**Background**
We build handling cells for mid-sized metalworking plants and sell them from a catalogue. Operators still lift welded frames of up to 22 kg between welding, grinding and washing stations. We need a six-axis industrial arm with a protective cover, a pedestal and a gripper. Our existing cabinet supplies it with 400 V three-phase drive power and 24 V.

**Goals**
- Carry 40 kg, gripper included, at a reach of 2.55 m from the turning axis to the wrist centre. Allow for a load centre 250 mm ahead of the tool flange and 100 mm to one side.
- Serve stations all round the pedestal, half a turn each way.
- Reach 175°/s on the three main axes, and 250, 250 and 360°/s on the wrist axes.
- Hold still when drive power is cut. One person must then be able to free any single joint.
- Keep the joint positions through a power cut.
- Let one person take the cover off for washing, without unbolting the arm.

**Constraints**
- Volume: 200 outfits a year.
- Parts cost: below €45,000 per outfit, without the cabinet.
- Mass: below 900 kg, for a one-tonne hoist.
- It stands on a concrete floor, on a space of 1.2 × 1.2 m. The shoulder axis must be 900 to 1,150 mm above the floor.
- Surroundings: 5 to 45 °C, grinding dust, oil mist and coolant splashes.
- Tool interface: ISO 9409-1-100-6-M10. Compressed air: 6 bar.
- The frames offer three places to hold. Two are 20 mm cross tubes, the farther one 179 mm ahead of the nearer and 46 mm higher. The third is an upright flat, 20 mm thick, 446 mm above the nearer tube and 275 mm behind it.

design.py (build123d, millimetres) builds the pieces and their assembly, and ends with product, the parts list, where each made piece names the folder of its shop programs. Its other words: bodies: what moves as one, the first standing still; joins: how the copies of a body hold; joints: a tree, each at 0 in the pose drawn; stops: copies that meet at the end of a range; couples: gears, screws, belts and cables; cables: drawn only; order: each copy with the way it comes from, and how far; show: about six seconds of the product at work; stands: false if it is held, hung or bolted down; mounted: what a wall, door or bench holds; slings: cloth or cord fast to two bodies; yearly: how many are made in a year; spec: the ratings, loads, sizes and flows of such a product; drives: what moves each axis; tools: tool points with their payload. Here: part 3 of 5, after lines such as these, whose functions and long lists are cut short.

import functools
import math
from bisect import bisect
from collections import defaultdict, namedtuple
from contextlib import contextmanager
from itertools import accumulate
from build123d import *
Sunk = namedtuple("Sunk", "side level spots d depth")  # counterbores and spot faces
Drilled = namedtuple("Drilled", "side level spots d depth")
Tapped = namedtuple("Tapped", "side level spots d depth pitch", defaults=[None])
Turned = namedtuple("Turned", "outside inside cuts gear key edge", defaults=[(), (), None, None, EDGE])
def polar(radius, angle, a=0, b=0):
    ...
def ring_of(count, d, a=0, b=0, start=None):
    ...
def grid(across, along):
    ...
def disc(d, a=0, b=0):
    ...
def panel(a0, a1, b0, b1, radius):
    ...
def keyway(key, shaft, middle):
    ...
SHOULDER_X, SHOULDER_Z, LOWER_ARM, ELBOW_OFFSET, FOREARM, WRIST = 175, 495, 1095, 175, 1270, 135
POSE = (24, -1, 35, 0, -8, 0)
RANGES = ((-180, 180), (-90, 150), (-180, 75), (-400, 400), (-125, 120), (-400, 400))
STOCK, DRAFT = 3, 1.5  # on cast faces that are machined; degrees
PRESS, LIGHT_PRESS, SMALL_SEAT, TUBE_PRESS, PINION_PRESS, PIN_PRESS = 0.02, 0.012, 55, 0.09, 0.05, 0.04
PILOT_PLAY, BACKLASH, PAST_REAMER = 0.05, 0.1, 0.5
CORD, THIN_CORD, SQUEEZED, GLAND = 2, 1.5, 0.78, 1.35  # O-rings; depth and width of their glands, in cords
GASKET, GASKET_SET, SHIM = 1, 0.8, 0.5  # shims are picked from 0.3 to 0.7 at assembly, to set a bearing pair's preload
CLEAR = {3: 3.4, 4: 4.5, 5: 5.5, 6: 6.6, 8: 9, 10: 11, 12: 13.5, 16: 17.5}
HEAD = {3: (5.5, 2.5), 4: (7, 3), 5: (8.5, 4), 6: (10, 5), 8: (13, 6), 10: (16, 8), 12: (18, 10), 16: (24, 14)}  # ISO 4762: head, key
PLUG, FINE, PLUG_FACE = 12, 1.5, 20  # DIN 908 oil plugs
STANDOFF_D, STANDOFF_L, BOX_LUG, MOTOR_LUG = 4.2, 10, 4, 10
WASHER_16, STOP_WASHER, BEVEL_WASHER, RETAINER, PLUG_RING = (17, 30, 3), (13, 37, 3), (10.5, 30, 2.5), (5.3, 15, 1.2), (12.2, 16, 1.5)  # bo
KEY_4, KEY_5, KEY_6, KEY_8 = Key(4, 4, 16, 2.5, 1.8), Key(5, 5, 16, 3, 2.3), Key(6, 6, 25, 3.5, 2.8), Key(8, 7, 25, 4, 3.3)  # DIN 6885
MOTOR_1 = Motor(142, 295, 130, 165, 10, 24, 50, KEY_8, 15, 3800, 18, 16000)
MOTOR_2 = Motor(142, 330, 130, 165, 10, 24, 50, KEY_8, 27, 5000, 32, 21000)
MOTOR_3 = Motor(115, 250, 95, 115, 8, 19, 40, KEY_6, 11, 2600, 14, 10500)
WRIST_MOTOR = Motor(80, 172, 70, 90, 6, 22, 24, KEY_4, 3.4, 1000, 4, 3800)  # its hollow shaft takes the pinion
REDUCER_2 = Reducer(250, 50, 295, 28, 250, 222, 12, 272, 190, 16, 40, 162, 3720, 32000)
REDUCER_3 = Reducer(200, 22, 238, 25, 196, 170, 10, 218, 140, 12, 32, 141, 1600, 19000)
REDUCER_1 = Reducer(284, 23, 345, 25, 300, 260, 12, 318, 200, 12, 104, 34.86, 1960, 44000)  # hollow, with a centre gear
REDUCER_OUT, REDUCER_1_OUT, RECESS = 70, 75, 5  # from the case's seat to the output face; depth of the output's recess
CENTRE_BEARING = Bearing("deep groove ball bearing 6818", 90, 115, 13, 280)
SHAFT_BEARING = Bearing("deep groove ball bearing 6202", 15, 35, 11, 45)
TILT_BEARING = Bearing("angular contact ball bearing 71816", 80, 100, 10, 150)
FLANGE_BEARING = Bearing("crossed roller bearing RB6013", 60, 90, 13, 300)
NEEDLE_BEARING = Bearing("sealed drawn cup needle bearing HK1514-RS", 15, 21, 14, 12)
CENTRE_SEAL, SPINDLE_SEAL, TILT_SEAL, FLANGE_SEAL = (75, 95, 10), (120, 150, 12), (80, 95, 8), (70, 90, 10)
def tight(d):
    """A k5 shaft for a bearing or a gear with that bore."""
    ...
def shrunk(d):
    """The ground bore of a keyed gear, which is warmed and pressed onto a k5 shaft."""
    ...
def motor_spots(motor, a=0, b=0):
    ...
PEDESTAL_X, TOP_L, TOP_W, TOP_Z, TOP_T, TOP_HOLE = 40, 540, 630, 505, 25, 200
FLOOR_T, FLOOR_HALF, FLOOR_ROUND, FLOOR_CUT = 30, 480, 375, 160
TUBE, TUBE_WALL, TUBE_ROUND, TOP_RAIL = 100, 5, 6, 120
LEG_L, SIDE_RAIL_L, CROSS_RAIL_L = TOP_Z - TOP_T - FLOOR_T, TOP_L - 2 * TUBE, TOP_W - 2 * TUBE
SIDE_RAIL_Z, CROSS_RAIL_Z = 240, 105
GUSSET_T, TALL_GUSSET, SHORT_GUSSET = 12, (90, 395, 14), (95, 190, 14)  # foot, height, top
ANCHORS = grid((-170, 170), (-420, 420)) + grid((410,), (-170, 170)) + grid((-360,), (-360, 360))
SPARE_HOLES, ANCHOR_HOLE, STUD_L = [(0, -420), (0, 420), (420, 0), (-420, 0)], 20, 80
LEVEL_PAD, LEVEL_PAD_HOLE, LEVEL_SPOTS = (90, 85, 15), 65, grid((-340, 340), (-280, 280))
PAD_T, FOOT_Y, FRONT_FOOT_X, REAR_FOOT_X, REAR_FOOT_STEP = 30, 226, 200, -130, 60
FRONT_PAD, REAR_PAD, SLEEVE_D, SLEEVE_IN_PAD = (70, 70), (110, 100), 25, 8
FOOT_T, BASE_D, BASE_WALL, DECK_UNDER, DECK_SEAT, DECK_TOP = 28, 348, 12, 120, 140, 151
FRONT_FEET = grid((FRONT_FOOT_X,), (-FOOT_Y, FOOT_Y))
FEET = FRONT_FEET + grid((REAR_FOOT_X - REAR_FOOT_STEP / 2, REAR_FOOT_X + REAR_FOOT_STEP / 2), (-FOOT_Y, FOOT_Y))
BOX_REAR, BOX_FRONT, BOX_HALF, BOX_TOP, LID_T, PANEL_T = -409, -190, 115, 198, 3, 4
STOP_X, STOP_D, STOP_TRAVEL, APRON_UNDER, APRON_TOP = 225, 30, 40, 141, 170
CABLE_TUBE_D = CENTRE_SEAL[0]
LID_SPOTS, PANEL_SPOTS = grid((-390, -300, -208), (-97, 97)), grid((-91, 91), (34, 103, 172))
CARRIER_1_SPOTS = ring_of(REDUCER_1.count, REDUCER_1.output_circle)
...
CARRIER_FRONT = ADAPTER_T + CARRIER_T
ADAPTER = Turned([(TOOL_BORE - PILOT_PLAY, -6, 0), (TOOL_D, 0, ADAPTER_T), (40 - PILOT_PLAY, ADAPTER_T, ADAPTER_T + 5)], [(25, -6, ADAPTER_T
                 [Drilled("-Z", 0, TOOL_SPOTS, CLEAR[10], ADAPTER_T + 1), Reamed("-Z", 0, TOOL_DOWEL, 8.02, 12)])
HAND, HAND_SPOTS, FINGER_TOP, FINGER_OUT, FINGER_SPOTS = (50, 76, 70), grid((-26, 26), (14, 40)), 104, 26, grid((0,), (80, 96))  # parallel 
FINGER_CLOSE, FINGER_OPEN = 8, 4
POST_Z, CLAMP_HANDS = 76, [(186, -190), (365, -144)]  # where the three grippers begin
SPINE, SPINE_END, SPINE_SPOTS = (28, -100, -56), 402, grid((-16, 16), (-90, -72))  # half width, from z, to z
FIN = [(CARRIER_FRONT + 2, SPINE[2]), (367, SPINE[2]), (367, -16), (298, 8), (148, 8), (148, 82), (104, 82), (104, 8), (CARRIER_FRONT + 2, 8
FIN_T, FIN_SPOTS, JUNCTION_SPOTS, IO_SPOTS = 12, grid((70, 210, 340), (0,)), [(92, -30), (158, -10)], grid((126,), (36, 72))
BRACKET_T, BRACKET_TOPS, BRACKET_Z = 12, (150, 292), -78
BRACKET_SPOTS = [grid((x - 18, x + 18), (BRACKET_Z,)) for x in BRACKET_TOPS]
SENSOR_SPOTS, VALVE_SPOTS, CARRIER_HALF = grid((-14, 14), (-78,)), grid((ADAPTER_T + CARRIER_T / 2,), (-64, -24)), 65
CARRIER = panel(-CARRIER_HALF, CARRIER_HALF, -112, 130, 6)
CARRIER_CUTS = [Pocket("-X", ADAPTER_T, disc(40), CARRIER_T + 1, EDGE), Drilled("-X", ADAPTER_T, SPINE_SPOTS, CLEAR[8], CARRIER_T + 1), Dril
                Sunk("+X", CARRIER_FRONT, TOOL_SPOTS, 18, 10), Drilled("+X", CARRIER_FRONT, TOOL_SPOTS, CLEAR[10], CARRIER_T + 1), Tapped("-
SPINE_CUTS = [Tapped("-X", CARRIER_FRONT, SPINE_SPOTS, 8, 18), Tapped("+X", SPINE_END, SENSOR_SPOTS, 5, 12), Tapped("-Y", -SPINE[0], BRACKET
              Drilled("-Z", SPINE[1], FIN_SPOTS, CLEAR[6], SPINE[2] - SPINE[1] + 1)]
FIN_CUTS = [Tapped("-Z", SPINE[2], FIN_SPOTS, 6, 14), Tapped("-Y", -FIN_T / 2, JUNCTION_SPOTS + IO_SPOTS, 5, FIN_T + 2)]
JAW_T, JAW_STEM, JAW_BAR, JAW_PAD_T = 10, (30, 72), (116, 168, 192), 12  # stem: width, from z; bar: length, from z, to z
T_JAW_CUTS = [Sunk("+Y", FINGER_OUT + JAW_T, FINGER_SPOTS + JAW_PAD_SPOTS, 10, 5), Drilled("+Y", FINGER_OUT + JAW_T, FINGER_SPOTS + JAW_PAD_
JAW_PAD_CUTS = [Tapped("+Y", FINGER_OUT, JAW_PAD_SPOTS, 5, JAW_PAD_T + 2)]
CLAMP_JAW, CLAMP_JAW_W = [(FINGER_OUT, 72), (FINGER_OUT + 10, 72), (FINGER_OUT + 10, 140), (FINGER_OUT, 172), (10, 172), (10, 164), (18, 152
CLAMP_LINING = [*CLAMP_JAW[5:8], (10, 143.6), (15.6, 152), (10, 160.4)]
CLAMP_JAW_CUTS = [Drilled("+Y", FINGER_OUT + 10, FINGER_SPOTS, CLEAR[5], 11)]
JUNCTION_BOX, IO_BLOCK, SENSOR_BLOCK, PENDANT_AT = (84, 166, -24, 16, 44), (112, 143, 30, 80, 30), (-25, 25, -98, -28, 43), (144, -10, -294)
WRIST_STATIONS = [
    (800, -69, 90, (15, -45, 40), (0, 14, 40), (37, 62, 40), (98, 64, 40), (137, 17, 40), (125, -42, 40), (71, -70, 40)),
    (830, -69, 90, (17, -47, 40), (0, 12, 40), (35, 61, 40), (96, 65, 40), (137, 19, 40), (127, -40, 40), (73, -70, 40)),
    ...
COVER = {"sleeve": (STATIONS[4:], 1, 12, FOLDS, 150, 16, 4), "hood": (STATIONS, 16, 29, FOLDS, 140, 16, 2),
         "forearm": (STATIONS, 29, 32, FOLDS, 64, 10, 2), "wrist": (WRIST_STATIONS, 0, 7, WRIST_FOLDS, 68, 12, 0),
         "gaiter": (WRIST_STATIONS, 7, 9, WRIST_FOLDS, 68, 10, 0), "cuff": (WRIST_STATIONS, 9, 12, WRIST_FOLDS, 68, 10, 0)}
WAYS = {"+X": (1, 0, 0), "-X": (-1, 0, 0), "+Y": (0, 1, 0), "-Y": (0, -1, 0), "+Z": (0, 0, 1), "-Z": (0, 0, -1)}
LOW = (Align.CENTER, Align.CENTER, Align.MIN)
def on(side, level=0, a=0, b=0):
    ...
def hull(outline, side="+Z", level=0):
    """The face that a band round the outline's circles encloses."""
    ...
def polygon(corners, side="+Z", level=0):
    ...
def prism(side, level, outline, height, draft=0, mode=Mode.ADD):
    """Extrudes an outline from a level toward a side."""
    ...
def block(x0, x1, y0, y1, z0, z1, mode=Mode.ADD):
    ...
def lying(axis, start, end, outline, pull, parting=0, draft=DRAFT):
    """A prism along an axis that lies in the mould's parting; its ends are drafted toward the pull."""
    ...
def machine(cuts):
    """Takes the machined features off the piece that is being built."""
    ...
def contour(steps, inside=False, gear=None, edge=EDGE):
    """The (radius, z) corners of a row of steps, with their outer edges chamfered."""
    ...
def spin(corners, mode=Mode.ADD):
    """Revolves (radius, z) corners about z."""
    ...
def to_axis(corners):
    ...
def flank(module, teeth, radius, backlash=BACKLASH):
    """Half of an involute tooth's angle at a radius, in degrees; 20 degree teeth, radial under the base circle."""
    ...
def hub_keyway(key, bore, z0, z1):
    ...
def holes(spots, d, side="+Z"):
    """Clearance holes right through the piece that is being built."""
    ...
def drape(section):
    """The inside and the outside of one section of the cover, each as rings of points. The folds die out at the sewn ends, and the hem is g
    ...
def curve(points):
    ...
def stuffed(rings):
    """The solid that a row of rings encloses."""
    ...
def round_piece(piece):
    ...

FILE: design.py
@functools.cache
def tilt_pattern():
    with BuildPart() as pattern:
        add(lying("Y", -TILT_HALF - STOCK, TILT_HALF + STOCK, disc(BARREL_D), "Z"))
        with Locations(on("+X", -20)):
            Cone(42, SNOUT_D / 2, 45, align=LOW)
        add(lying("X", 27, SNOUT_END + STOCK, disc(SNOUT_D), "Z") + Solid.extrude(hull(disc(SNOUT_D), "+X", 25), (5, 0, 0)))
    return pattern.part


@functools.cache
def tilt_core():
    with BuildPart() as core:
        prism("+Y", -46, disc(76), 92)
        prism("+X", 12, disc(88), 30)
        add(lying("X", 30, SNOUT_END + 75, disc(80), "Z"))
    return core.part


def make_tilt_housing():
    with BuildPart() as housing:
        add(tilt_pattern())
        add(tilt_core(), mode=Mode.SUBTRACT)
        machine(TILT_CUTS)
    return housing.part


def make_cheek_pinion():
    return round_piece(CHEEK_PINION)


def make_idler_gear():
    return round_piece(IDLER)


def make_idler_pin():
    return round_piece(IDLER_PIN)


def make_tilt_wheel():
    return round_piece(TILT_WHEEL)


def make_trunnion():
    return round_piece(TRUNNION)


def make_tilt_shim():
    return make_ring(TILT_BEARING.bore + 0.3, TRUNNION.outside[-1][0], SHIM)


def make_roll_wheel():
    return round_piece(ROLL_WHEEL)


def make_nose_cap():
    return round_piece(NOSE_CAP)


def make_output_shaft():
    return round_piece(OUTPUT_SHAFT)


def make_tool_flange():
    return round_piece(TOOL_FLANGE)


# ---- Gripper
def make_tool_adapter():
    return round_piece(ADAPTER)


def make_carrier_plate():
    with BuildPart() as plate:
        prism("+X", ADAPTER_T, CARRIER, CARRIER_T)
        machine(CARRIER_CUTS)
    return plate.part


def make_spine():
    with BuildPart() as spine:
        block(CARRIER_FRONT, SPINE_END, -SPINE[0], SPINE[0], *SPINE[1:])
        machine(SPINE_CUTS)
    return spine.part


def make_fin():
    with BuildPart() as fin:
        extrude(polygon(FIN, "-Y", FIN_T / 2), amount=FIN_T)
        machine(FIN_CUTS)
    return fin.part


def hand_spots(x, z):
    return [(x + along, z + across) for across, along in HAND_SPOTS]


def hand_bracket(k):
    """A slanting plate from the spine's side down to a clamp unit."""
    with BuildPart() as bracket:
        prism("-Y", -SPINE[0], [(*spot, 14) for spot in BRACKET_SPOTS[k] + hand_spots(*CLAMP_HANDS[k])], BRACKET_T)
        machine(bracket_cuts(k))
    return bracket.part


def bracket_cuts(k):
    return [Drilled("-Y", -SPINE[0] - BRACKET_T, spots, CLEAR[d], BRACKET_T + 1) for spots, d in ((BRACKET_SPOTS[k], 8), (hand_spots(*CLAMP_HANDS[k]), 6))]


def make_long_bracket():
    return hand_bracket(0)


def make_short_bracket():
    return hand_bracket(1)


def make_t_jaw():
    (stem, foot), (bar, neck, top) = JAW_STEM, JAW_BAR
    half = [(stem / 2 - 5, foot), (stem / 2, foot + 5), (stem / 2, neck), (bar / 2, neck), (bar / 2, top)]
    with BuildPart() as jaw:
        extrude(polygon(half + [(-x, z) for x, z in half[::-1]], "+Y", FINGER_OUT), amount=JAW_T)
        machine(T_JAW_CUTS)
    return jaw.part


def make_jaw_pad():
    with BuildPart() as pad:
        block(-JAW_BAR[0] / 2, JAW_BAR[0] / 2, FINGER_OUT - JAW_PAD_T, FINGER_OUT, *JAW_BAR[1:])
        machine(JAW_PAD_CUTS)
    return pad.part


def make_clamp_jaw():
    with BuildPart() as jaw:
        extrude(polygon(CLAMP_JAW, "+X", -CLAMP_JAW_W / 2), amount=CLAMP_JAW_W)
        machine(CLAMP_JAW_CUTS)
    return jaw.part


# ---- Standard parts and bought units, to their catalogue sizes
def hex_socket(across, top, depth):
    with BuildSketch(Plane.XY.offset(top)) as socket:
        RegularPolygon(across / 2, 6, major_radius=False)
    extrude(socket.sketch, amount=-depth, mode=Mode.SUBTRACT)


def make_screw(d, length):
    """ISO 4762"""
    (head, key), tip = HEAD[d], 0.1 * d if d < 6 else 0.6
    with BuildPart() as screw:
        spin(to_axis([(d / 2 - tip, -length), (d / 2, tip - length), (d / 2, 0), (head / 2, 0), (head / 2, 0.9 * d), (head / 2 - 0.09 * d, d)]))
        hex_socket(key, d, 0.55 * d)
    return screw.part


def make_button_screw(length):
    """ISO 7380, M5"""
    with BuildPart() as screw:
        spin(to_axis([(1.9, -length), (2.5, 0.6 - length), (2.5, 0), (4.75, 0), (4.75, 0.4), (4.1, 1.4), (2.2, 2.75)]))
        hex_socket(3, 2.75, 1.7)
    return screw.part


def make_ring(bore, outside, width):
    """Washers, standoffs, bands and dampers."""
    with BuildPart() as ring:
        spin([(bore / 2, 0), (outside / 2, 0), (outside / 2, width), (bore / 2, width)])
    return ring.part


def make_pin(d, length):
    with BuildPart() as pin:
        spin(to_axis(contour([(d, 0, length)], edge=0.6)))
    return pin.part


def make_stud():
    with BuildPart() as stud:
        spin(to_axis(contour([(16, -STUD_L, 0)], edge=0.6)))
    return stud.part


def make_nut():
    """ISO 4032, M16"""
    with BuildPart() as nut:
        with BuildSketch():
            RegularPolygon(12, 6, major_radius=False)
        extrude(amount=14.8)
        spin([(8, 0), (12, 0), (14, 1.5), (14, 13.3), (12, 14.8), (8, 14.8)], Mode.INTERSECT)
    return nut.part


def make_key(key):
    with BuildPart() as part:
        with BuildSketch():
            SlotOverall(key.length, key.width)
        extrude(amount=key.height)
    return part.part


def make_oil_plug():
    with BuildPart() as plug:
        spin(to_axis([(PLUG / 2 - 0.8, -12), (PLUG / 2, -11.2), (PLUG / 2, 0), (8.5, 0), (8.5, 3)]))
        hex_socket(6, 3, 7)
    return plug.part


def make_bearing_ring(bearing, outer):
    """The inner ring carries the rolling elements, drawn as one collar that runs in the outer ring's groove."""
    inner, outside, w = bearing.bore / 2, bearing.outside / 2, bearing.width
    low, high, play = inner + 0.35 * (outside - inner), inner + 0.7 * (outside - inner), 0.03 * outer
    race = [(low + play, 0), (low + play, 0.25 * w - play), (high + play, 0.25 * w - play), (high + play, 0.75 * w + play), (low + play, 0.75 * w + play), (low + play, w)]
    rim, way = (outside, -1) if outer else (inner, 1)
    with BuildPart() as ring:
        spin([*race, (rim + way * 0.5, w), (rim, w - 0.5), (rim, 0.5), (rim + way * 0.5, 0)])
    return ring.part


def make_seal(shaft, outside, width):
    """A lip seal, open toward +z."""
    r, big = shaft / 2, outside / 2
    with BuildPart() as seal:
        spin([(r + 1, 0), (big - 0.5, 0), (big, 0.5), (big, width - 0.5), (big - 0.5, width), (big - 2, width), (big - 2, 2), (r + 3, 2), (r + 3, width - 1), (r, width - 1), (r, width - 3)])
    return seal.part


def make_o_ring(bore, cord):
    with BuildPart() as ring:
        Torus((bore + cord) / 2, cord / 2)
    return ring.part


def make_laid_o_ring(outline):
    """An O-ring as it lies in a groove that isn't round."""
    path = hull(outline).outer_wire()
    with BuildPart() as ring:
        sweep(Face(Wire.make_circle(THIN_CORD / 2, Plane(path @ 0, x_dir=(0, 0, 1), z_dir=path % 0))), path)
    return ring.part


def make_ring_terminal():
    with BuildPart() as terminal:
        prism("+Z", 0, disc(12) + disc(7, -14), 1)
        prism("-X", -10, disc(6, 0, 3.5), 8)
        holes([(0, 0)], 6.4)
    return terminal.part


def make_cable_grommet():
    """Fills the motor cover's notch and grips the six leads; it is split to take them."""
    (y0, z0, half), (y1, z1, _) = CABLE_NOTCH
    with BuildPart() as grommet:
        with Locations(Location((MOTOR_FACE, y0, z0), (math.degrees(math.atan2(y0 - y1, z1 - z0)), 0, 0))):
            with Locations((-NOTCH_L / 2, 0, 14)):
                Box(NOTCH_L, 2 * half, 14)
        prism("+Z", z0, panel(-195, -159, 19, 41, 4), 40, mode=Mode.SUBTRACT)
    return grommet.part


def make_clamp_jaw_pad():
    with BuildPart() as pad:
        extrude(polygon(CLAMP_LINING, "+X", -CLAMP_JAW_W / 2), amount=CLAMP_JAW_W)
    return pad.part


def motor_sockets(motor):
    """Where the power and the resolver lead plug in: on the +x side, near the rear."""
    return [(motor.square / 2 + 16, way * 0.2 * motor.square, motor.length - 24) for way in (1, -1)]


def rotor_steps(motor, play=0):
    return [(motor.shaft + 2 * play, -motor.shaft_length, 22 - play), (0.6 * motor.square + 2 * play, 22 - play, 0.62 * motor.length + play),
            (motor.shaft + 2 * play, 0.62 * motor.length + play, motor.length - 18 + play)]


def make_motor_case(motor):
    """Flange on z = 0, stator, then brake and resolver under the rear cap."""
    half, cap = motor.square / 2, motor.length - 48
    with BuildPart() as case:
        prism("+Z", 0, panel(-half, half, -half, half, 0.11 * motor.square), cap)
        with Locations(*((*polar(motor.circle / 2 + 14, angle), MOTOR_LUG) for angle in (45, 135, 225, 315))):
            Cylinder(HEAD[motor.screw][0] / 2 + 16, cap, align=LOW, mode=Mode.SUBTRACT)
        with BuildSketch(Plane.XY.offset(cap)) as rear:
            Rectangle(motor.square - 2, motor.square - 2)
            chamfer(rear.vertices(), motor.square - (motor.circle - HEAD[motor.screw][0]) / math.sqrt(2) + 2)
        extrude(amount=48)
        chamfer(case.faces().sort_by(Axis.Z)[-1].edges(), 3)
        spin(to_axis(contour([(motor.pilot, -4, 1)])))
        for x, y, z in motor_sockets(motor):
            prism("+X", half - 10, disc(0.14 * motor.square + 6, y, z), 26)
        holes(motor_spots(motor), CLEAR[motor.screw])
        spin(to_axis([(d / 2, z) for d, z0, z1 in rotor_steps(motor, 0.03) for z in (z0, z1)]), Mode.SUBTRACT)
    return case.part


def make_motor_rotor(motor):
    key = motor.key
    with BuildPart() as rotor:
        spin(to_axis(contour(rotor_steps(motor))))
        if motor is WRIST_MOTOR:
            prism("-Z", 1, disc(shrunk(PINION_SHANK)), motor.shaft_length + 1, mode=Mode.SUBTRACT)
            hub_keyway(key, PINION_SHANK, -motor.shaft_length, -1)
        else:
            seat = keyway(key, motor.shaft, 4 + key.length / 2 - motor.shaft_length)
            prism("+X", seat.level - key.in_shaft, seat.outline, key.height)
    return rotor.part


def reducer_sizes(reducer):
    """The carrier's steps and the tapped holes in its output face. The case sits on z = 0, the output faces +z."""
    out = REDUCER_1_OUT if reducer is REDUCER_1 else REDUCER_OUT
    steps = [(reducer.output - 4, 2 - reducer.inset, 5), (reducer.output + 8, 5, 40), (reducer.output, 40, out)]
    return steps, Tapped("+Z", out, ring_of(reducer.count, reducer.output_circle), reducer.screw, 2 * reducer.screw)


def make_reducer_case(reducer):
    steps, holes_in_output = reducer_sizes(reducer)
    with BuildPart() as case:
        spin(to_axis(contour([(reducer.pilot, -reducer.inset, 0), (reducer.flange, 0, reducer.thick), (reducer.body - 1, reducer.thick, holes_in_output.level - 16)], edge=1)))
        spin(to_axis([(d / 2 + 0.03, z + way * (0.03 if k == 1 else -0.03)) for k, (d, z0, z1) in enumerate(steps) for z, way in ((z0 - 9 * (k == 0), -1), (z1, 1))]), Mode.SUBTRACT)
        holes(ring_of(16 if reducer is REDUCER_1 else reducer.count, reducer.case_circle), CLEAR[reducer.screw])
    return case.part


def make_reducer_output(reducer):
    """Carrier with cranks, cycloid discs and main bearings."""
    steps, holes_in_output = reducer_sizes(reducer)
    with BuildPart() as carrier:
        spin(to_axis(contour(steps)))
        prism("-Z", 20, disc(reducer.input + 0.06), 80, mode=Mode.SUBTRACT)
        if reducer is REDUCER_1:
            holes([(0, 0)], CABLE_TUBE_D + 2)
        machine([holes_in_output])
    return carrier.part


def make_input_gear(reducer, motor, motor_face):
    """The reducer's input shaft, bored and keyed for the motor."""
    start = CASE_Y - motor_face + 8
    with BuildPart() as shaft:
        spin(to_axis(contour([(reducer.input, start, 19.9)])))
        prism("+Z", start, disc(motor.shaft - PRESS), motor.shaft_length - 6, mode=Mode.SUBTRACT)
        hub_keyway(motor.key, motor.shaft, start, start + motor.shaft_length - 8)
    return shaft.part


def make_centre_gear():
    """The hollow input of reducer 1, in the frame's coordinates."""
    foot, top = FRAME_SEAT - 19.9, CHAMBER_TOP + CENTRE_BEARING.width - 1
    return round_piece(Turned([(REDUCER_1.input, foot, CENTRE_GEAR.z0), (2 * CENTRE_GEAR.teeth + 4, CENTRE_GEAR.z0, CENTRE_GEAR.z1), (97, CENTRE_GEAR.z1, CHAMBER_TOP),
                               (tight(CENTRE_BEARING.bore), CHAMBER_TOP, top)], [(CABLE_TUBE_D + 4, foot, top)], [Drilled("+Z", CENTRE_GEAR.z1, ring_of(8, 166), 42, 21)], CENTRE_GEAR))


def make_bevel_gear(gear):
    """A straight bevel gear for shafts at right angles: apex at the origin, hub toward +z, a tooth on +x."""
    cone = math.atan2(gear.teeth, gear.mate)
    radius, height, slant = gear.module * gear.teeth / 2, gear.module * gear.mate / 2, gear.module * math.hypot(gear.teeth, gear.mate) / 2
    toe, virtual = 1 - gear.width / slant, gear.teeth / math.cos(cone)
    on_back_cone = lambda rise: (radius + rise * gear.module * math.cos(cone), height - rise * gear.module * math.sin(cone))
    half = lambda rise: flank(gear.module, virtual, gear.module * (virtual / 2 + rise), 2 * BACKLASH) / math.cos(cone)
    heel = [Vector(*polar(on_back_cone(rise)[0], way * half(rise)), on_back_cone(rise)[1]) for way in (-1, 1) for rise in (-1.5, -0.7, 0, 0.5, 0.95)[::-way]]
    outward, back = Vector(math.sin(cone), 0, math.cos(cone)), on_back_cone(-1.25)
    heel = [p * (slant / p.dot(outward)) for p in heel]
    tooth = Solid.make_loft([Wire.make_polygon([p * f for p in heel]) for f in (toe + 0.01, 0.99)], ruled=True)
    face = {BEVEL_WHEEL_5: height, ROLL_BEVEL: BEVEL_SEAT}.get(gear, toe * back[1])
    rim, step = on_back_cone(-2.6), [(gear.hub / 2, gear.back - 2), (gear.bore / 2 + 3.5, gear.back - 2)] if gear.hub < 50 else []
    dish = [(toe * back[0] - 4, face)] if gear in (BEVEL_WHEEL_5, ROLL_BEVEL) else []
    with BuildPart() as part:
        spin([(0, face), *dish, (toe * back[0], toe * back[1]), back, rim, (gear.hub / 2, rim[1] + 3), *step, (step[-1][0] if step else gear.hub / 2, gear.back), (0, gear.back)])
        add([Rot(0, 0, 360 * k / gear.teeth) * tooth for k in range(gear.teeth)])
        holes([(0, 0)], {ROLL_BEVEL: gear.bore, MITRE_PINION: shrunk(gear.bore) - LIGHT_PRESS}.get(gear, shrunk(gear.bore)))
        hub_keyway(gear.key, gear.bore, 0, gear.back)
    return part.part

def make_power_connector():
    """Bulkhead housing on z = 0, with the floor cable's hood latched on."""
    with BuildPart() as connector:
        prism("+Z", 0, panel(-22, 22, -59, 59, 5), 5)
        prism("+Z", 5, panel(-21, 21, -46, 46, 6), 22)
        prism("+Z", 27, panel(-20, 20, -45, 45, 8), 42, 4)
        prism("+Y", 36, disc(30, 0, 48), 22)
        prism("-Z", 0, panel(-17, 17, -42, 42, 2), 22)
        holes([(y - POWER_AT[0], z - POWER_AT[1]) for y, z in POWER_SPOTS], CLEAR[4])
    return connector.part


def make_panel_part(thread, inside, collar, length):
    """Sockets and the air inlet: a thread through the plate, a hexagon on it and a round body."""
    with BuildPart() as part:
        with BuildSketch():
            RegularPolygon(collar / 2, 6, major_radius=False)
        extrude(amount=4)
        spin(to_axis(contour([(thread, -inside, 1), (collar - 3, 1, length)])))
    return part.part


def make_push_button():
    """Its two pins are soldered into the brake release board."""
    with BuildPart() as button:
        add(make_panel_part(BUTTON_THREAD, STANDOFF_L - 2, 11, 6))
        spin(to_axis(contour([(6, 5, 9)])))
        for y in BUTTON_PINS:
            prism("-Z", 2 - STANDOFF_L, disc(PIN_HOLE - 0.04, 0, y), 5)
    return button.part


def make_lugged_box(size, spots, d):
    """A closed unit (x0, x1, y0, y1, height) on z = 0, with a lug for each screw."""
    x0, x1, y0, y1, height = size
    with BuildPart() as box:
        prism("+Z", 0, panel(x0, x1, y0, y1, 6), height)
        chamfer(box.faces().sort_by(Axis.Z)[-1].edges(), 2)
        prism("+Z", 0, [(*spot, 1.4 * d) for spot in spots], BOX_LUG)
        holes(spots, CLEAR[d])
        machine([Sunk("+Z", height, spots, HEAD[d][0] + 1.5, height - BOX_LUG)])
    return box.part


def make_valve_terminal():
    """Three 5/2 valves on a manifold, with a pressure regulator."""
    spots = [(x, z) for x, z in VALVE_SPOTS]
    with BuildPart() as terminal:
        prism("-Y", -CARRIER_HALF, panel(8, 48, -74, -14, 3), 10)
        for z in (-57, -47.5, -38):
            block(0, 64, -CARRIER_HALF - 42, -CARRIER_HALF - 10, z, z + 8)
        prism("+Z", -16, disc(24, 46, -CARRIER_HALF - 14), 46)
        holes(spots, CLEAR[5], "+Y")
    return terminal.part


def make_clamp(half, window, low, high):
    """A split polyamide holder for the harness; its way runs along y, and reaches from low to high in z."""
    with BuildPart() as clamp:
        prism("+Z", 0, [(x, 0, 13) for x in (-half, half)], 10)
        extrude(hull(panel(-window / 2 - 5, window / 2 + 5, 0, high + 6, 9), "+Y", -12), amount=24)
        extrude(hull(panel(-window / 2, window / 2, low, high, 5), "+Y", -14), amount=28, mode=Mode.SUBTRACT)
        holes(grid((-half, half), (0,)), CLEAR[8])
    return clamp.part


HAND_THREADS = Tapped("-X", -HAND[0] / 2, HAND_SPOTS, 6, 12)
FINGER_THREADS = Tapped("+Y", FINGER_OUT, FINGER_SPOTS, 5, 11)


def make_hand_body():
    """A parallel gripper with two pistons; it stands along z and opens along y."""
    thick, wide, long = HAND
    with BuildPart() as body:
        block(-thick / 2, thick / 2, -wide / 2, wide / 2, 0, long)
        chamfer(body.edges().filter_by(Axis.Z), 3)
        block(-16.05, 16.05, -FINGER_OUT - FINGER_OPEN - 0.05, FINGER_OUT + FINGER_OPEN + 0.05, long - 20.05, long - 5.95, Mode.SUBTRACT)
        block(-10.05, 10.05, -FINGER_OUT - FINGER_OPEN - 0.05, FINGER_OUT + FINGER_OPEN + 0.05, long - 7, long, Mode.SUBTRACT)
        machine([HAND_THREADS])
    return body.part


def make_hand_finger():
    long = HAND[2]
    with BuildPart() as finger:
        block(-16, 16, FINGER_CLOSE + 0.05, FINGER_OUT, long - 14, long - 6)
        block(-10, 10, FINGER_OUT - 16, FINGER_OUT, long - 6, FINGER_TOP)
        block(0.9, 16, -12, FINGER_OUT, long - 20, long - 14.1)  # piston and rack
        block(0.9, 16, FINGER_CLOSE + 0.05, FINGER_OUT, long - 15, long - 13)
        machine([FINGER_THREADS])
    return finger.part


def make_pendant_box():
    with BuildPart() as box:
        prism("+Z", -20, panel(-57, 57, -35, 35, 6), 40)
        prism("+X", 57, disc(16, 20, 0), 14)
    return box.part


def make_hook_tab(place, sections, radius=math.inf):
    """Hook-and-loop tape, folded to a U: one leg sticks to a link's face, flat or round, the other is sewn into the cloth."""
    place, rows = (TUBE_AXIS if COVER[sections[0]][0] is WRIST_STATIONS else FRAME).inverse() * place, []
    cloths, lift = [stuffed(drape(section)[0]).faces()[0] for section in sections], Vector(0, 0, TAB_T)
    for y in (-TAB_W / 2, 1, TAB_W / 2):
        feet = [Vector(x, y, -y * y / radius / 2) for x in (-TAB_L / 2, TAB_T - TAB_L / 2, 1, TAB_L / 2)]
        hits = [[(place.inverse() * Pos(hit)).position for cloth in cloths for hit, _ in cloth.find_intersection_points(Axis(at(place, *foot), way(place, 0, 0, 1)))] for foot in feet]
        top = [min((hit for hit in row if hit.Z > 0), key=lambda hit: hit.Z) for row in hits]
        fold = Wire.make_polygon([top[1] - lift, feet[1] + lift, feet[3] + lift, feet[3], feet[0], top[0]], close=False)
        rows.append(Wire([curve([top[0], *top[2:]]), Edge.make_line(top[3], top[3] - lift), curve([spot - lift for spot in top[:0:-1]]), *fold.edges()]))
    with BuildPart() as tab:
        add(Solid.make_loft(rows))
    return tab.part


# ---- Where the links stand
PEDESTAL, BASE = Pos(PEDESTAL_X, 0, 0), Pos(0, 0, TOP_Z + PAD_T)
FRAME = BASE * Rot(0, 0, POSE[0])
ARM = FRAME * Location((SHOULDER_X, 0, SHOULDER_Z), (0, POSE[1], 0))
ELBOW = ARM * Location((0, 0, LOWER_ARM), (0, POSE[2], 0))
TUBE_AXIS = ELBOW * Location((0, 0, ELBOW_OFFSET), (POSE[3], 0, 0))
FORK = TUBE_AXIS * Pos(FOREARM, 0, 0)
TILT = FORK * Rot(0, POSE[4], 0)
ROLL = TILT * Rot(POSE[5], 0, 0)
TOOL = ROLL * Pos(WRIST, 0, 0)
FLIP = Rot(180, 0, 0)

# ---- Book-keeping of the assembly: every copy's place and body, the joins, the joints and the order of work
PLACES, BODIES, JOINS, JOINTS, COUPLES, ORDERS = defaultdict(list), defaultdict(list), [], {}, [], [[]]


def at(frame, *spot):
    return list((frame * Pos(*spot)).position)


def way(frame, *vector):
    return list((frame * Pos(*vector)).position - frame.position)


def note(name, body, place):
    PLACES[name].append(place)
    BODIES[body].append(copy := f"{name}-{len(PLACES[name])}")
    return copy


def bring(copies, frame, side, travel=0):
    """One step of the order. side: where they come from, or a list of straight moves from their place outward."""
    moves = {"from": way(frame, *WAYS[side]), "travel": travel} if isinstance(side, str) else {"path": [way(frame, *move) for move in side]}
    ORDERS[-1].append({"put": copies, **moves})


def put(name, body, places, side="+Z", travel=60, **joined):
    """Puts copies in, in one step; side counts in the first one's own coordinates. Gives the last copy."""
    places = places if isinstance(places, list) else [places]
    copies = [note(name, body, place) for place in places]
    bring(copies, places[0], side, travel)
    JOINS.extend([copy, other, kind] for kind, others in joined.items() for other in ([others] if isinstance(others, str) else others) for copy in copies)
    return copies[-1]


def unit(parts, side="+Z", travel=60):
    """Puts in the parts (name, body, place) of one bought unit."""
    copies = [note(*part) for part in parts]
    bring(copies, parts[0][2], side, travel)
    return copies


@contextmanager
def aside(group, frame, side, travel=0):
    """What is put inside is built apart, and then brought in as one."""
    ORDERS.append([])
    yield
    steps = ORDERS.pop()
    ORDERS[-1].append({"group": group, "steps": steps})
    bring(["@" + group], frame, side, travel)


def screws(d, length, body, frame, side, level, spots, head="Screw", locked=False):
    return put(f"{head} M{d}x{length}{' with thread lock' * locked}", body, [frame * on(side, level, *spot) for spot in spots], travel=length + 2)


def flange_screws(d, length, body, frame, side, level, spots):
    """Screws round a tube, which are laid in from the side."""
    for a, b in spots:
        ORDERS[-1].append({"put": [note(f"Screw M{d}x{length}", body, place := frame * on(side, level, a, b))], "path": [way(place, 0, 0, length + 2), way(frame, a, b, 0)]})


def plugs(body, frame, side, level, spots):
    for name, lift in (("Plug sealing ring", 0), ("Oil plug", PLUG_RING[2])):
        put(name, body, [frame * on(side, level, *spot) * Pos(0, 0, lift) for spot in spots], travel=20)


def o_ring(bore, body, face, cord=CORD, gap=0, travel=30):
    """Lays an O-ring into the gland in a face."""
    put(f"O-ring {bore}x{cord}", body, face * Pos(0, 0, gap - SQUEEZED * cord / 2), travel=travel)


def key(body, shaft, seat, size, end=-1):
    middle = (seat.outline[0][1] + seat.outline[1][1]) / 2
    put(f"Key {size.width}x{size.length}", body, shaft * on("+X", seat.level - seat.depth, 0, middle) * Rot(0, 0, 90), [(0, 0, size.height), (end * 120, 0, 0)])


def bearing(name, place, outer_body, inner_body, side="+Z", travel=60, housing=None, shaft=None):
    outer, inner = unit([(name + " outer ring", outer_body, place), (name + " inner ring", inner_body, place)], side, travel)
    JOINS.extend([ring, seat, "press"] for ring, seat in ((outer, housing), (inner, shaft)) if seat)


def motor(name, body, rotor_body, place, rotor=None):
    return unit([(name, body, place), (name + " rotor", rotor_body, rotor or place)], travel=100)


def joint(name, on_body, place, moves=None, kind="hinge", **words):
    """A joint about, or along, the z of a place."""
    JOINTS[name] = {"name": name, "type": kind, "on": on_body, "moves": moves or name, "at": at(place, 0, 0, 0), "axis": way(place, 0, 0, 1), **words}


def bearing_to(place, mate):
    """The angle at which a gear sees its mate, and the way that its teeth run there."""
    x, y, _ = (place.inverse() * mate * Pos(0, 0, 1)).position
    return math.degrees(math.atan2(y, x)), Vector(way(place, -y, x, 0))


def meshed(place, gear, mate, mate_gear):
    """Turns a gear on its axis until its gaps take the mate's teeth."""
    (angle, run), (mate_angle, mate_run) = bearing_to(place, mate), bearing_to(mate, place)
    return place * Rot(0, 0, angle - (0.5 + math.copysign(1, run.dot(mate_run)) * mate_angle * mate_gear.teeth / 360) * 360 / gear.teeth)


def geared(follows, copy, gear, drive, mate, mate_gear):
    """Couples two joints by a pair of gears."""
    # The wrist is coupled: motor 5 also turns with axis 4, and motor 6 with axes 4 and 5. Each couple gives its own axis's share only
    places = [PLACES[name][int(k) - 1] for name, k in (c.rsplit("-", 1) for c in (copy, mate))]
    runs = [bearing_to(*pair)[1] * Vector(way(pair[0], 0, 0, 1)).dot(Vector(JOINTS[name]["axis"])) for pair, name in ((places, follows), (places[::-1], drive))]
    COUPLES.append({"follows": follows, "drive": drive, "ratio": math.copysign(mate_gear.teeth / gear.teeth, runs[0].dot(runs[1])), "between": [copy, mate]})


# The ranges are the controller's. The stop pin of axis 1 and the dampers of axes 2 and 3 lie just beyond them; axes 4 to 6 have no stops
AXES = [f"axis {k}" for k in range(1, 7)]
LINKS = ["base", "frame", "lower arm", "elbow", "forearm", "wrist", "flange"]
for k, place in enumerate((FRAME, ARM * on("+Y"), ELBOW * on("+Y"), TUBE_AXIS * on("+X"), TILT * on("+Y"), ROLL * on("+X"))):
    joint(AXES[k], LINKS[k], place, LINKS[k + 1], range=[end - POSE[k] for end in RANGES[k]])


def fit_pedestal():
    """MIG welded, the four pads in a jig that keeps their holes and faces true; then painted and anchored."""
    floor, (x, y), rail_z = put("Floor plate", "base", PEDESTAL), ((TOP_L - TUBE) / 2, (TOP_W - TUBE) / 2), TOP_Z - TOP_T - TOP_RAIL / 2
    legs = {(i, j): put("Leg", "base", PEDESTAL * Pos(i * x, j * y, FLOOR_T + LEG_L / 2), weld=floor) for i, j in grid((-1, 1), (-1, 1))}
    rails = [put(name, "base", PEDESTAL * on("+X", 0, k * y, z), "+Y", LEG_L, weld=[legs[-1, k], legs[1, k]])
             for name, z in (("Side rail", SIDE_RAIL_Z), ("Top side rail", rail_z)) for k in (-1, 1)]
    rails += [put(name, "base", PEDESTAL * on("+Y", 0, k * x, z), "-Y", LEG_L, weld=[legs[k, -1], legs[k, 1]])
              for name, z in (("Cross rail", CROSS_RAIL_Z), ("Top cross rail", rail_z)) for k in (-1, 1)]
    for (i, j), leg in legs.items():
        for name, a, b, angle in (("Tall gusset", (TOP_L - GUSSET_T) / 2, TOP_W / 2, 90 * j), ("Short gusset", TOP_L / 2, y - (TUBE - GUSSET_T) / 2, 90 - 90 * i)):
            put(name, "base", PEDESTAL * Location((i * a, j * b, FLOOR_T), (0, 0, angle)) * on("-Y", GUSSET_T / 2), "+X", weld=[floor, leg])
    for a, b in LEVEL_SPOTS:
        put("Levelling pad", "base", PEDESTAL * Location((a, b, FLOOR_T), (0, 0, 180 * (a < 0))) * Pos(-LEVEL_PAD_HOLE, 0, 0), weld=floor)
    top = put("Top plate", "base", PEDESTAL * Pos(0, 0, TOP_Z - TOP_T), weld=[*legs.values(), *rails[2:4], *rails[6:]])
    put("Front pad", "base", [Pos(*spot, TOP_Z) for spot in FRONT_FEET], weld=top)
    put("Rear pad", "base", [Pos(REAR_FOOT_X, k * FOOT_Y, TOP_Z) for k in (-1, 1)], weld=top)
    # The studs are resin anchors, of which only what stands over the floor is drawn
    for name, z in (("Anchor stud", STUD_L), ("Anchor washer", FLOOR_T), ("Anchor nut", FLOOR_T + WASHER_16[2])):
        put(name, "base", [PEDESTAL * Pos(*spot, z) for spot in ANCHORS], travel=STUD_L + 5)
    put("Guide sleeve", "base", [BASE * Pos(*spot, -SLEEVE_IN_PAD) for spot in FRONT_FEET])


def fit_axis_1():
    pinion = meshed(FRAME * Pos(MOTOR_1_X, 0, 0), PINION_1_TEETH, FRAME, CENTRE_GEAR)
    with aside("turning base", BASE, "+Z", 100):
        base = put("Base", "base", BASE)
        fit_connection_box()
        put("Cable tube", "base", BASE, travel=80, press=base)
        put("Stop pin", "stop pin", BASE * Pos(STOP_X, 0, 0))
        put("Stop washer", "stop pin", BASE * on("-Z", STOP_PIN.outside[0][1], STOP_X), travel=160)
        screws(12, 20, "stop pin", BASE, "-Z", STOP_PIN.outside[0][1] - STOP_WASHER[2], [(STOP_X, 0)], locked=True)
        o_ring(DECK_RING, "base", BASE * Pos(0, 0, DECK_SEAT), travel=170)
        with aside("turntable", FRAME, "+Z", 200):
            frame = put("Frame", "frame", FRAME)
            put("Cable tube seal", "frame", FRAME * on("-Z", CHAMBER_TOP + CENTRE_BEARING.width + CENTRE_SEAL[2]), travel=120, press=frame)
            bearing("Centre bearing", FRAME * Pos(0, 0, CHAMBER_TOP), "frame", "centre gear", "-Z", 100, frame, "Axis 1 centre gear-1")
            o_ring(REDUCER_1.pilot, "frame", FRAME * on("-Z", FRAME_SEAT))
            unit([("Axis 1 reducer case", "frame", FRAME * on("-Z", FRAME_SEAT)), ("Axis 1 reducer output", "base", BASE * on("-Z", FRAME_SEAT)),
                  ("Axis 1 centre gear", "centre gear", FRAME)], travel=100)
            screws(12, 45, "frame", FRAME, "-Z", FRAME_SEAT - REDUCER_1.thick, CASE_1_SPOTS)
        screws(12, 40, "base", BASE, "-Z", DECK_UNDER, CARRIER_1_SPOTS)
        put("Base harness clamp", "base", BASE * on("-Z", DECK_UNDER, BASE_CLAMP_X) * Rot(0, 0, 90), travel=130)
        screws(8, 20, "base", BASE, "-Z", DECK_UNDER - 10, BASE_CLAMP_SPOTS)
        put("Earth terminal", "base", BASE * on("-Z", DECK_UNDER, *EARTH_AT), travel=130)
        screws(6, 12, "base", BASE, "-Z", DECK_UNDER - 1, [EARTH_AT])
        put("Bottom gasket", "base", BASE * Pos(0, 0, -(GASKET + GASKET_SET) / 2), "-Z")
        put("Bottom cover", "base", BASE * Pos(0, 0, -GASKET_SET - BOTTOM_T), "-Z")
        screws(5, 12, "base", BASE, "-Z", -GASKET_SET - BOTTOM_T, BOTTOM_SPOTS, "Button screw")
    screws(16, 55, "base", BASE, "+Z", FOOT_T, FEET)
    o_ring(MOTOR_1.pilot, "frame", FRAME * Pos(MOTOR_1_X, 0, MOTOR_1_Z))
    with aside("drive 1", FRAME, "+Z", 120):
        _, rotor = motor("Axis 1 motor", "frame", "rotor 1", FRAME * Pos(MOTOR_1_X, 0, MOTOR_1_Z), pinion * Pos(0, 0, MOTOR_1_Z))
        put("Axis 1 pinion", "rotor 1", pinion, "-Z", press=rotor)
    screws(10, 30, "frame", FRAME, "+Z", MOTOR_1_Z + MOTOR_LUG, motor_spots(MOTOR_1, MOTOR_1_X))
    plugs("frame", FRAME, "+Z", FRAME_DECK - 1, FRAME_PORTS_1)
    joint("stop pin", "base", BASE * on("+Y", 0, STOP_X, APRON_TOP), kind="slide", range=[-STOP_TRAVEL, STOP_TRAVEL])
    joint("centre gear", "frame", FRAME)
    joint("rotor 1", "frame", pinion)
    COUPLES.append({"follows": "centre gear", "drive": AXES[0], "ratio": -REDUCER_1.ratio, "between": ["Axis 1 centre gear-1", "Axis 1 reducer output-1"], "unit": True})
    geared("rotor 1", "Axis 1 pinion-1", PINION_1_TEETH, "centre gear", "Axis 1 centre gear-1", CENTRE_GEAR)


def fit_arm_drive(k, body, frame, centre, reducer, output, drive, motor_y, ports, dampers, sense):
    """Axes 2 and 3 are alike: the reducer's case and the motor sit on the housing, the output carries the lower arm."""
    seat, flange, rotor = frame * on("-Y", CASE_Y, *centre), frame * on("+Y", motor_y, *centre), f"rotor {k}"
    o_ring(reducer.pilot, body, seat)
    o_ring(drive.pilot, body, flange)
    _, carrier = unit([(f"Axis {k} reducer case", body, seat), (f"Axis {k} reducer output", "lower arm", output * on("-Y", CASE_Y))], travel=100)
    screws(reducer.screw, reducer.thick + 2 * reducer.screw - (2 if k == 2 else 0), body, frame, "-Y", CASE_Y - reducer.thick, ring_of(reducer.count, reducer.case_circle, *centre))
    with aside(f"drive {k}", flange, "+Z", 200):
        gear = put(f"Axis {k} input gear", rotor, seat, press=motor(f"Axis {k} motor", body, rotor, flange * Rot(0, 0, 180), flange)[1])
    screws(drive.screw, 30 if k == 2 else 25, body, frame, "+Y", motor_y + MOTOR_LUG, motor_spots(drive, *centre))
    plugs(body, frame, "+Y", *ports)
    for name, lift in (("Stop post", 0), ("Damper", POST_FOOT), ("Stop washer", POST_L)):
        put(name, body, [frame * on("-Y", CASE_Y - lift, *spot) for spot in dampers])
    screws(12, 80, body, frame, "-Y", CASE_Y - POST_L - STOP_WASHER[2], dampers)
    joint(rotor, body, flange)
    COUPLES.append({"follows": rotor, "drive": AXES[k - 1], "ratio": sense * reducer.ratio, "between": [gear, carrier], "unit": True})


def fit_lower_arm():
    fit_arm_drive(2, "frame", FRAME, (SHOULDER_X, SHOULDER_Z), REDUCER_2, ARM, MOTOR_2, MOTOR_2_Y, (PORT_2_Y, FRAME_PORTS_2), DAMPERS_2, 1)
    put("Lower arm", "lower arm", ARM, "-Y", 100)
    screws(12, 45, "lower arm", ARM, "-Y", HUB_FLOOR, CARRIER_2_SPOTS)
    put("Harness clamp", "lower arm", [ARM * on("+Y", ARM_IN, *spot) for spot in CLAMPS])
    screws(8, 25, "lower arm", ARM, "+Y", ARM_IN + 10, CLAMP_SPOTS)


# Each train of the wrist is phased from its output back to its motor
ALONG, FAR, NEAR = TUBE_AXIS * on("+X"), FORK * on("+Y"), FORK * on("-Y")
TILT_WHEEL_AT, ROLL_BEVEL_AT = TILT * on("+Y"), ROLL * on("+X")
ROLL_WHEEL_AT = TILT * on("-Y")  # in mesh, and with its holes over the trunnion's screws
IDLERS_AT = [meshed(cheek * Pos(IDLER_X, 0, 0), IDLER_TEETH, wheel, CHEEK_WHEEL_TEETH) for cheek, wheel in ((FAR, TILT_WHEEL_AT), (NEAR, ROLL_WHEEL_AT))]
CROSS_AT = [meshed(cheek * Pos(CROSS_X, 0, 0), CHEEK_PINION_TEETH, idler, IDLER_TEETH) for cheek, idler in zip((FAR, NEAR), IDLERS_AT)]
BEVELS_AT = [meshed(FORK * on("-X", CROSS_X), pinion, cross, wheel) for pinion, cross, wheel in zip((BEVEL_PINION_5, MITRE_PINION), CROSS_AT, (BEVEL_WHEEL_5, MITRE_WHEEL))]
DRIVE_TUBE_AT, DRIVE_SHAFT_AT = (bevel * Pos(0, 0, FOREARM + CROSS_X) * FLIP for bevel in BEVELS_AT)
MIDDLE_AT = meshed(ELBOW * on("+X", 0, *MIDDLE), MIDDLE_TEETH, ALONG, WHEEL_4_TEETH)
WRIST_DRIVES = [(MIDDLE_AT, "intermediate shaft", "Intermediate wheel", FIRST_TEETH, "Short pinion", SHORT_TEETH, -90),
                (DRIVE_TUBE_AT, "drive tube", "Axis 5 wheel", WHEEL_5_TEETH, "Long pinion", LONG_TEETH, 0),
                (DRIVE_SHAFT_AT, "drive shaft", "Axis 6 wheel", WHEEL_6_TEETH, "Short pinion", SHORT_TEETH, 0)]
WRIST_MOTORS_AT = [ELBOW * on("+X", MOTOR_FACE, *spot) * Rot(0, 0, drive[-1]) * FLIP for spot, drive in zip(WRIST_MOTORS, WRIST_DRIVES)]


def fit_forearm():
    housing = put("Elbow housing", "elbow", ELBOW)
    for x, side in ((REAR_BEARING_X, "-Z"), (FRONT_BEARING_X, "+Z")):
        bearing("Spindle bearing", ALONG * Pos(0, 0, x), "elbow", "forearm", side, 160, housing, "Spindle-1")
    put("Spindle seal", "elbow", ALONG * on("-Z", NOSE_END - 14 + SPINDLE_SEAL[2]), "-Z", press=housing)
    bearing("Needle bearing", MIDDLE_AT * Pos(0, 0, NEEDLE_X), "elbow", "intermediate shaft", "-Z", 130, housing)
    put("Spindle", "forearm", ALONG, travel=300)
    put("Spindle shim", "forearm", ALONG * Pos(0, 0, SPINDLE_REAR), "-Z", 130)
    wheel = put("Axis 4 wheel", "forearm", ALONG, "-Z", 130)
    screws(8, 40, "forearm", ALONG, "-Z", WHEEL_4_TEETH.z0 + 9, WHEEL_4_SPOTS)
    bearing("Drive tube bearing", ALONG * Pos(0, 0, WHEEL_4_TEETH.z0), "forearm", "drive tube", "-Z", 100, wheel, "Drive tube-1")
    put(f"O-ring {TUBE_PILOT}x{CORD}", "forearm", ALONG * Pos(0, 0, TUBE_REAR + SQUEEZED * CORD / 2))
    tube = put("Forearm tube", "forearm", ALONG)
    flange_screws(10, 40, "forearm", ALONG, "+Z", TUBE_REAR + FLANGE_T, TUBE_REAR_SPOTS)
    put("Wrist O-ring", "forearm", ALONG * Pos(0, 0, TUBE_FRONT + 4))
    inner = put("Drive tube", "drive tube", DRIVE_TUBE_AT, travel=1100)
    bearing("Drive tube bearing", ALONG * Pos(0, 0, TUBE_BEARING_X), "forearm", "drive tube", travel=80, housing=tube, shaft=inner)
    bearing("Needle bearing", ALONG * Pos(0, 0, TUBE_END - NEEDLE_BEARING.width), "drive tube", "drive shaft", housing=inner)
    for seat, end in zip(DRIVE_TUBE.cuts, (-1, 1)):
        key("drive tube", DRIVE_TUBE_AT, seat, KEY_5, end)
    put("Axis 5 wheel", "drive tube", DRIVE_TUBE_AT, "-Z", 100, press=inner)
    put("Axis 5 bevel pinion", "drive tube", BEVELS_AT[0], "-Z", press=inner)
    shaft = put("Drive shaft", "drive shaft", DRIVE_SHAFT_AT, "-Z", 1200)
    for seat, end in zip(DRIVE_SHAFT.cuts, (-1, 1)):
        key("drive shaft", DRIVE_SHAFT_AT, seat, KEY_5, end)
    put("Axis 6 wheel", "drive shaft", DRIVE_SHAFT_AT, "-Z", press=shaft)
    put("Mitre pinion", "drive shaft", BEVELS_AT[1], "-Z", press=shaft)
    with aside("intermediate gear", MIDDLE_AT, "-Z", 140):
        middle = put("Intermediate shaft", "intermediate shaft", MIDDLE_AT)
        key("intermediate shaft", MIDDLE_AT, MIDDLE_SHAFT.cuts[0], KEY_5)
        put("Intermediate wheel", "intermediate shaft", MIDDLE_AT, "-Z", press=middle)
        # Wheel and ball bearing are pressed on at the bench; the shaft then slides into its needle bearing, and the lid over the ball bearing
        bearing("Shaft bearing", MIDDLE_AT * Pos(0, 0, GEAR_CASE_REAR - SHAFT_BEARING.width), "elbow", "intermediate shaft", "-Z", shaft=middle)
    put("Dowel", "elbow", [ELBOW * on("-X", GEAR_CASE_REAR + 10, *spot) for spot in PLATE_DOWELS], press=housing)
    with aside("gear case lid", ELBOW, "-X", 40):
        plate = put("Motor plate", "elbow", ELBOW)
        put("Gear case O-ring", "elbow", ELBOW * on("+X", GEAR_CASE_REAR - SQUEEZED * THIN_CORD / 2))
        bearing("Shaft bearing", DRIVE_SHAFT_AT * Pos(0, 0, GEAR_CASE_REAR - SHAFT_BEARING.width), "elbow", "drive shaft", housing=plate, shaft=shaft)
    screws(8, 30, "elbow", ELBOW, "-X", MOTOR_FACE + 9, PLATE_SPOTS)
    plugs("elbow", ELBOW, "-X", MOTOR_FACE, PLATE_PORTS)
    joint("intermediate shaft", "elbow", MIDDLE_AT)
    joint("drive tube", "forearm", ALONG)
    joint("drive shaft", "forearm", ALONG)
    geared("intermediate shaft", middle, MIDDLE_TEETH, AXES[3], wheel, WHEEL_4_TEETH)


def fit_wrist_motors():
    for k, spot, flange, (wheel_at, driven, wheel, wheel_teeth, name, teeth, _) in zip((4, 5, 6), WRIST_MOTORS, WRIST_MOTORS_AT, WRIST_DRIVES):
        place, body = meshed(ELBOW * on("+X", 0, *spot), teeth, wheel_at, wheel_teeth), f"rotor {k}"
        o_ring(WRIST_MOTOR.pilot, "elbow", flange)
        with aside(f"drive {k}", ELBOW, "-X", 100):
            pinion = put(name, body, place)
            key(body, place, SHORT_PINION.cuts[0], KEY_4)
            JOINS.append([pinion, motor("Wrist motor", "elbow", body, flange, place * on("-Z", MOTOR_FACE))[1], "press"])
        screws(6, 20, "elbow", ELBOW, "-X", MOTOR_FACE - MOTOR_LUG, motor_spots(WRIST_MOTOR, *spot))
        joint(body, "elbow", place)
        geared(body, pinion, teeth, driven, wheel + "-1", wheel_teeth)

def fit_wrist():
    fork = put("Wrist fork", "forearm", FORK)
    for k, place, bevel in zip((5, 6), CROSS_AT, ("Axis 5 bevel wheel", "Mitre wheel")):
        body = f"cross shaft {k}"
        bring([note(bevel, body, place)], FORK, [(0, -28 if k == 5 else 14, 0), (-200, 0, 0)])
        with aside(body, place, "+Z", 100):
            pinion = put("Cheek pinion", body, place, press=bevel + "-1")
            bearing("Gear bearing", place * Pos(0, 0, GEAR_SEAT), "forearm", body, "-Z", housing=fork, shaft=pinion)
            key(body, place, CHEEK_PINION.cuts[0], KEY_6)
        joint(body, "forearm", place)
    for cheek in (FAR, NEAR):
        put("Bearing retainer", "forearm", [cheek * Pos(*spot, CHEEK_FLOOR) for spot in RETAINER_SPOTS])
        screws(5, 12, "forearm", cheek, "+Z", CHEEK_FLOOR + RETAINER[2], RETAINER_SPOTS, "Button screw", True)
    with aside("tilt housing", TILT, "+X", 200):
        housing = put("Tilt housing", "wrist", TILT)
        for side, level in (("+Y", TILT_HALF), ("-Y", -TILT_HALF)):
            o_ring(TRUNNION_RING, "wrist", TILT * on(side, level), THIN_CORD)
    bring([note("Roll pinion", "roll wheel", ROLL_WHEEL_AT)], TILT, [(0, 45, 0), (150, 0, 0)])
    for cheek in (FAR, NEAR):
        put("Tilt seal", "forearm", cheek * Pos(0, 0, CHEEK_FLOOR - TILT_BEARING.width - TILT_SEAL[2]), press=fork)
    # Each tilt bearing is pressed onto its journal at the bench; the fork is warmed to 80 C, which opens its seats by 0.14, so the outer rings go in without force
    tilt_seat = Pos(0, 0, CHEEK_FLOOR - TILT_BEARING.width)
    with aside("tilt wheel", FAR, "+Z", 100):
        bearing("Tilt bearing", FAR * tilt_seat, "forearm", "wrist", "-Z", housing=fork, shaft=put("Tilt wheel", "wrist", TILT_WHEEL_AT))
    with aside("roll wheel", NEAR, "+Z", 100):
        trunnion = put("Trunnion", "wrist", ROLL_WHEEL_AT)
        put("Tilt shim", "wrist", ROLL_WHEEL_AT * Pos(0, 0, CHEEK_FLOOR), "-Z")
        bearing("Tilt bearing", NEAR * tilt_seat, "forearm", "wrist", "-Z", housing=fork, shaft=trunnion)
        bearing("Gear bearing", ROLL_WHEEL_AT * Pos(0, 0, GEAR_SEAT), "wrist", "roll wheel", "-Z", housing=trunnion, shaft="Roll wheel-1")
        put("Roll wheel", "roll wheel", ROLL_WHEEL_AT, travel=70, press="Roll pinion-1")
        key("roll wheel", ROLL_WHEEL_AT, ROLL_WHEEL.cuts[0], KEY_6)
    for place in (TILT_WHEEL_AT, ROLL_WHEEL_AT):
        screws(6, 35, "wrist", place, "+Z", TRUNNION_SCREWS_AT, TRUNNION_SPOTS)
    for k, place in zip((5, 6), IDLERS_AT):
        pin, body = put("Idler pin", "forearm", place, press=fork), f"idler {k}"
        with aside(body, place, "+Z", 40):
            bearing("Gear bearing", place * Pos(0, 0, IDLER_SEAT), body, "forearm", housing=put("Idler gear", body, place), shaft=pin)
        joint(body, "forearm", place)
    for cheek in (FAR, NEAR):
        put("Cheek O-ring", "forearm", cheek * Pos(0, 0, CHEEK_OUT - SQUEEZED * THIN_CORD / 2))
        put("Cheek cover", "forearm", cheek * Pos(0, 0, CHEEK_OUT))
        screws(5, 12, "forearm", cheek, "+Z", CHEEK_OUT + CHEEK_COVER_T, CHEEK_SPOTS, "Button screw")
        plugs("forearm", cheek, "+Z", WRIST_PORT_Y, WRIST_PORTS)
    with aside("output", ROLL, "+X", 100):
        shaft = put("Output shaft", "flange", ROLL_BEVEL_AT)
        bearing("Flange bearing", ROLL_BEVEL_AT * Pos(0, 0, FLANGE_BEARING_X), "wrist", "flange", "-Z", housing=housing, shaft=shaft)
        key("flange", ROLL_BEVEL_AT, OUTPUT_SHAFT.cuts[0], KEY_8)
        put("Roll bevel wheel", "flange", ROLL_BEVEL_AT, "-Z", press=shaft)
        put("Bevel washer", "flange", ROLL_BEVEL_AT * on("-Z", BEVEL_SEAT))
        screws(10, 20, "flange", ROLL_BEVEL_AT, "-Z", BEVEL_SEAT - BEVEL_WASHER[2], [(0, 0)], locked=True)
    o_ring(FLANGE_BEARING.outside, "wrist", TILT * on("+X", SNOUT_END), gap=CAP_GAP, travel=50)
    cap = put("Nose cap", "wrist", TILT * on("+X"))
    screws(6, 30, "wrist", TILT, "+X", CAP_SCREWS_AT, SNOUT_SPOTS)
    put("Flange seal", "wrist", TILT * on("-X", NOSE_CAP.inside[1][1] + FLANGE_SEAL[2]), "-Z", press=cap)
    put("Tool flange", "flange", ROLL_BEVEL_AT)
    screws(8, 30, "flange", ROLL, "+X", FLANGE_SCREWS_AT, OUTPUT_SPOTS)
    joint("roll wheel", "wrist", ROLL_WHEEL_AT)
    geared("roll wheel", "Roll pinion-1", ROLL_PINION, AXES[5], "Roll bevel wheel-1", ROLL_BEVEL)
    for n, k, drive, wheel in ((1, 5, AXES[4], "Tilt wheel-1"), (2, 6, "roll wheel", "Roll wheel-1")):
        geared(f"idler {k}", f"Idler gear-{n}", IDLER_TEETH, drive, wheel, CHEEK_WHEEL_TEETH)
        geared(f"cross shaft {k}", f"Cheek pinion-{n}", CHEEK_PINION_TEETH, f"idler {k}", f"Idler gear-{n}", IDLER_TEETH)
    geared("drive tube", "Axis 5 bevel pinion-1", BEVEL_PINION_5, "cross shaft 5", "Axis 5 bevel wheel-1", BEVEL_WHEEL_5)
    geared("drive shaft", "Mitre pinion-1", MITRE_PINION, "cross shaft 6", "Mitre wheel-1", MITRE_WHEEL)


def fit_upper_arm():
    with aside("upper arm", ARM, "+Y", 100):
        fit_forearm()
        with aside("wrist", FORK, [(15, 0, 0), (0, 9, 0), (120, 0, 0)]):
            fit_wrist()
        flange_screws(8, 35, "forearm", ALONG, "-Z", TUBE_FRONT - FLANGE_T, TUBE_FRONT_SPOTS)
        fit_wrist_motors()
        fit_arm_drive(3, "elbow", ELBOW, (0, 0), REDUCER_3, ARM * Pos(0, 0, LOWER_ARM), MOTOR_3, MOTOR_3_Y, (PORT_3_Y, ELBOW_PORTS), DAMPERS_3, -1)
    screws(10, 40, "lower arm", ARM, "-Y", HUB_FLOOR, CARRIER_3_SPOTS)
    put("Arm cap gasket", "lower arm", [ARM * on("-Y", ARM_OUT + (GASKET - GASKET_SET) / 2, 0, z) for z in (0, LOWER_ARM)])
    put("Arm cap", "lower arm", [ARM * on("-Y", ARM_OUT - GASKET_SET, 0, z) for z in (0, LOWER_ARM)])
    screws(5, 12, "lower arm", ARM, "-Y", ARM_OUT - GASKET_SET - CAP_T, ARM_CAP_SPOTS, "Button screw")
    with aside("motor cover", ELBOW, "-X", 200):
        put("Cable grommet", "elbow", ELBOW, "+X", glue=put("Motor cover", "elbow", ELBOW))
    screws(5, 16, "elbow", ELBOW, "-X", MOTOR_FACE - COVER_SEAT_T, COVER_SPOTS, locked=True)
    put("User connection box", "elbow", ELBOW * Pos(0, 0, SHELF_Z))
    screws(8, 20, "elbow", ELBOW, "+Z", SHELF_Z + BOX_LUG, SHELF_SPOTS)


PANEL, LID = BASE * on("+X", BOX_REAR - GASKET_SET - PANEL_T), BASE * Pos(0, 0, BOX_TOP + GASKET_SET)
BRAKE_BOARD_PLACE = PANEL * Pos(*BRAKE_BOARD_AT, STANDOFF_L + BOARD_T) * Rot(0, 180, 0)
MEASURING_BOARD_PLACE = LID * on("-Z", LID_T - STANDOFF_L, MEASURING_BOARD_X)
BATTERY_PLACE = LID * on("-Z", LID_T - STANDOFF_L, BATTERY_X)


def fit_connection_box():
    put("Connector gasket", "base", BASE * on("+X", BOX_REAR - (GASKET + GASKET_SET) / 2), "-Z")
    put("Lid gasket", "base", BASE * Pos(0, 0, BOX_TOP - (GASKET - GASKET_SET) / 2))
    with aside("connector plate", BASE, "-X", 60):
        plate = put("Connector plate", "base", PANEL)
        put("Standoff", "base", [PANEL * Pos(*spot) for spot in PANEL_STANDOFFS], "-Z", 20, press=plate)
        for name, spots in (("Power connector", [POWER_AT]), ("Signal socket", SOCKETS), ("Air inlet", [AIR_INLET]), ("Brake release button", PANEL_BUTTONS),
                            ("Button guard", [BRAKE_BOARD_AT])):
            put(name, "base", [PANEL * on("-Z", 0, *spot) for spot in spots], travel=40)
        screws(4, 10, "base", PANEL, "-Z", -5, POWER_SPOTS)
        screws(4, 10, "base", PANEL, "-Z", -5, PANEL_GUARD)
        put("Brake release board", "base", BRAKE_BOARD_PLACE, "-Z", solder=[f"Brake release button-{k + 1}" for k in range(len(AXES))])
        screws(3, 10, "base", BRAKE_BOARD_PLACE, "-Z", 0, BRAKE_BOARD_SPOTS, locked=True)
    screws(5, 12, "base", PANEL, "-Z", 0, PANEL_SPOTS, "Button screw")
    with aside("box lid", BASE, "+Z", 60):
        lid = put("Box lid", "base", LID)
        put("Standoff", "base", [LID * on("-Z", LID_T, *spot) for spot in LID_STANDOFFS], "-Z", 20, press=lid)
        put("Measurement board", "base", MEASURING_BOARD_PLACE)
        screws(3, 10, "base", MEASURING_BOARD_PLACE, "+Z", BOARD_T, MEASURING_BOARD_SPOTS, locked=True)
        put("Battery", "base", BATTERY_PLACE)
        screws(3, 10, "base", BATTERY_PLACE, "+Z", BOX_LUG, BATTERY_SPOTS, locked=True)
    screws(5, 12, "base", LID, "+Z", LID_T, LID_SPOTS, "Button screw")


HANDS = [TOOL * Pos(CARRIER_FRONT + HAND[0] / 2, 0, POST_Z), *(TOOL * on("+X", x, HAND[0] / 2 - SPINE[0], z) for x, z in CLAMP_HANDS)]
PENDANT = TOOL * on("-Y", PENDANT_AT[1], *PENDANT_AT[::2]) * Rot(0, 0, 62)
GRIPS = ["post grip", "rear clamp", "front clamp"]
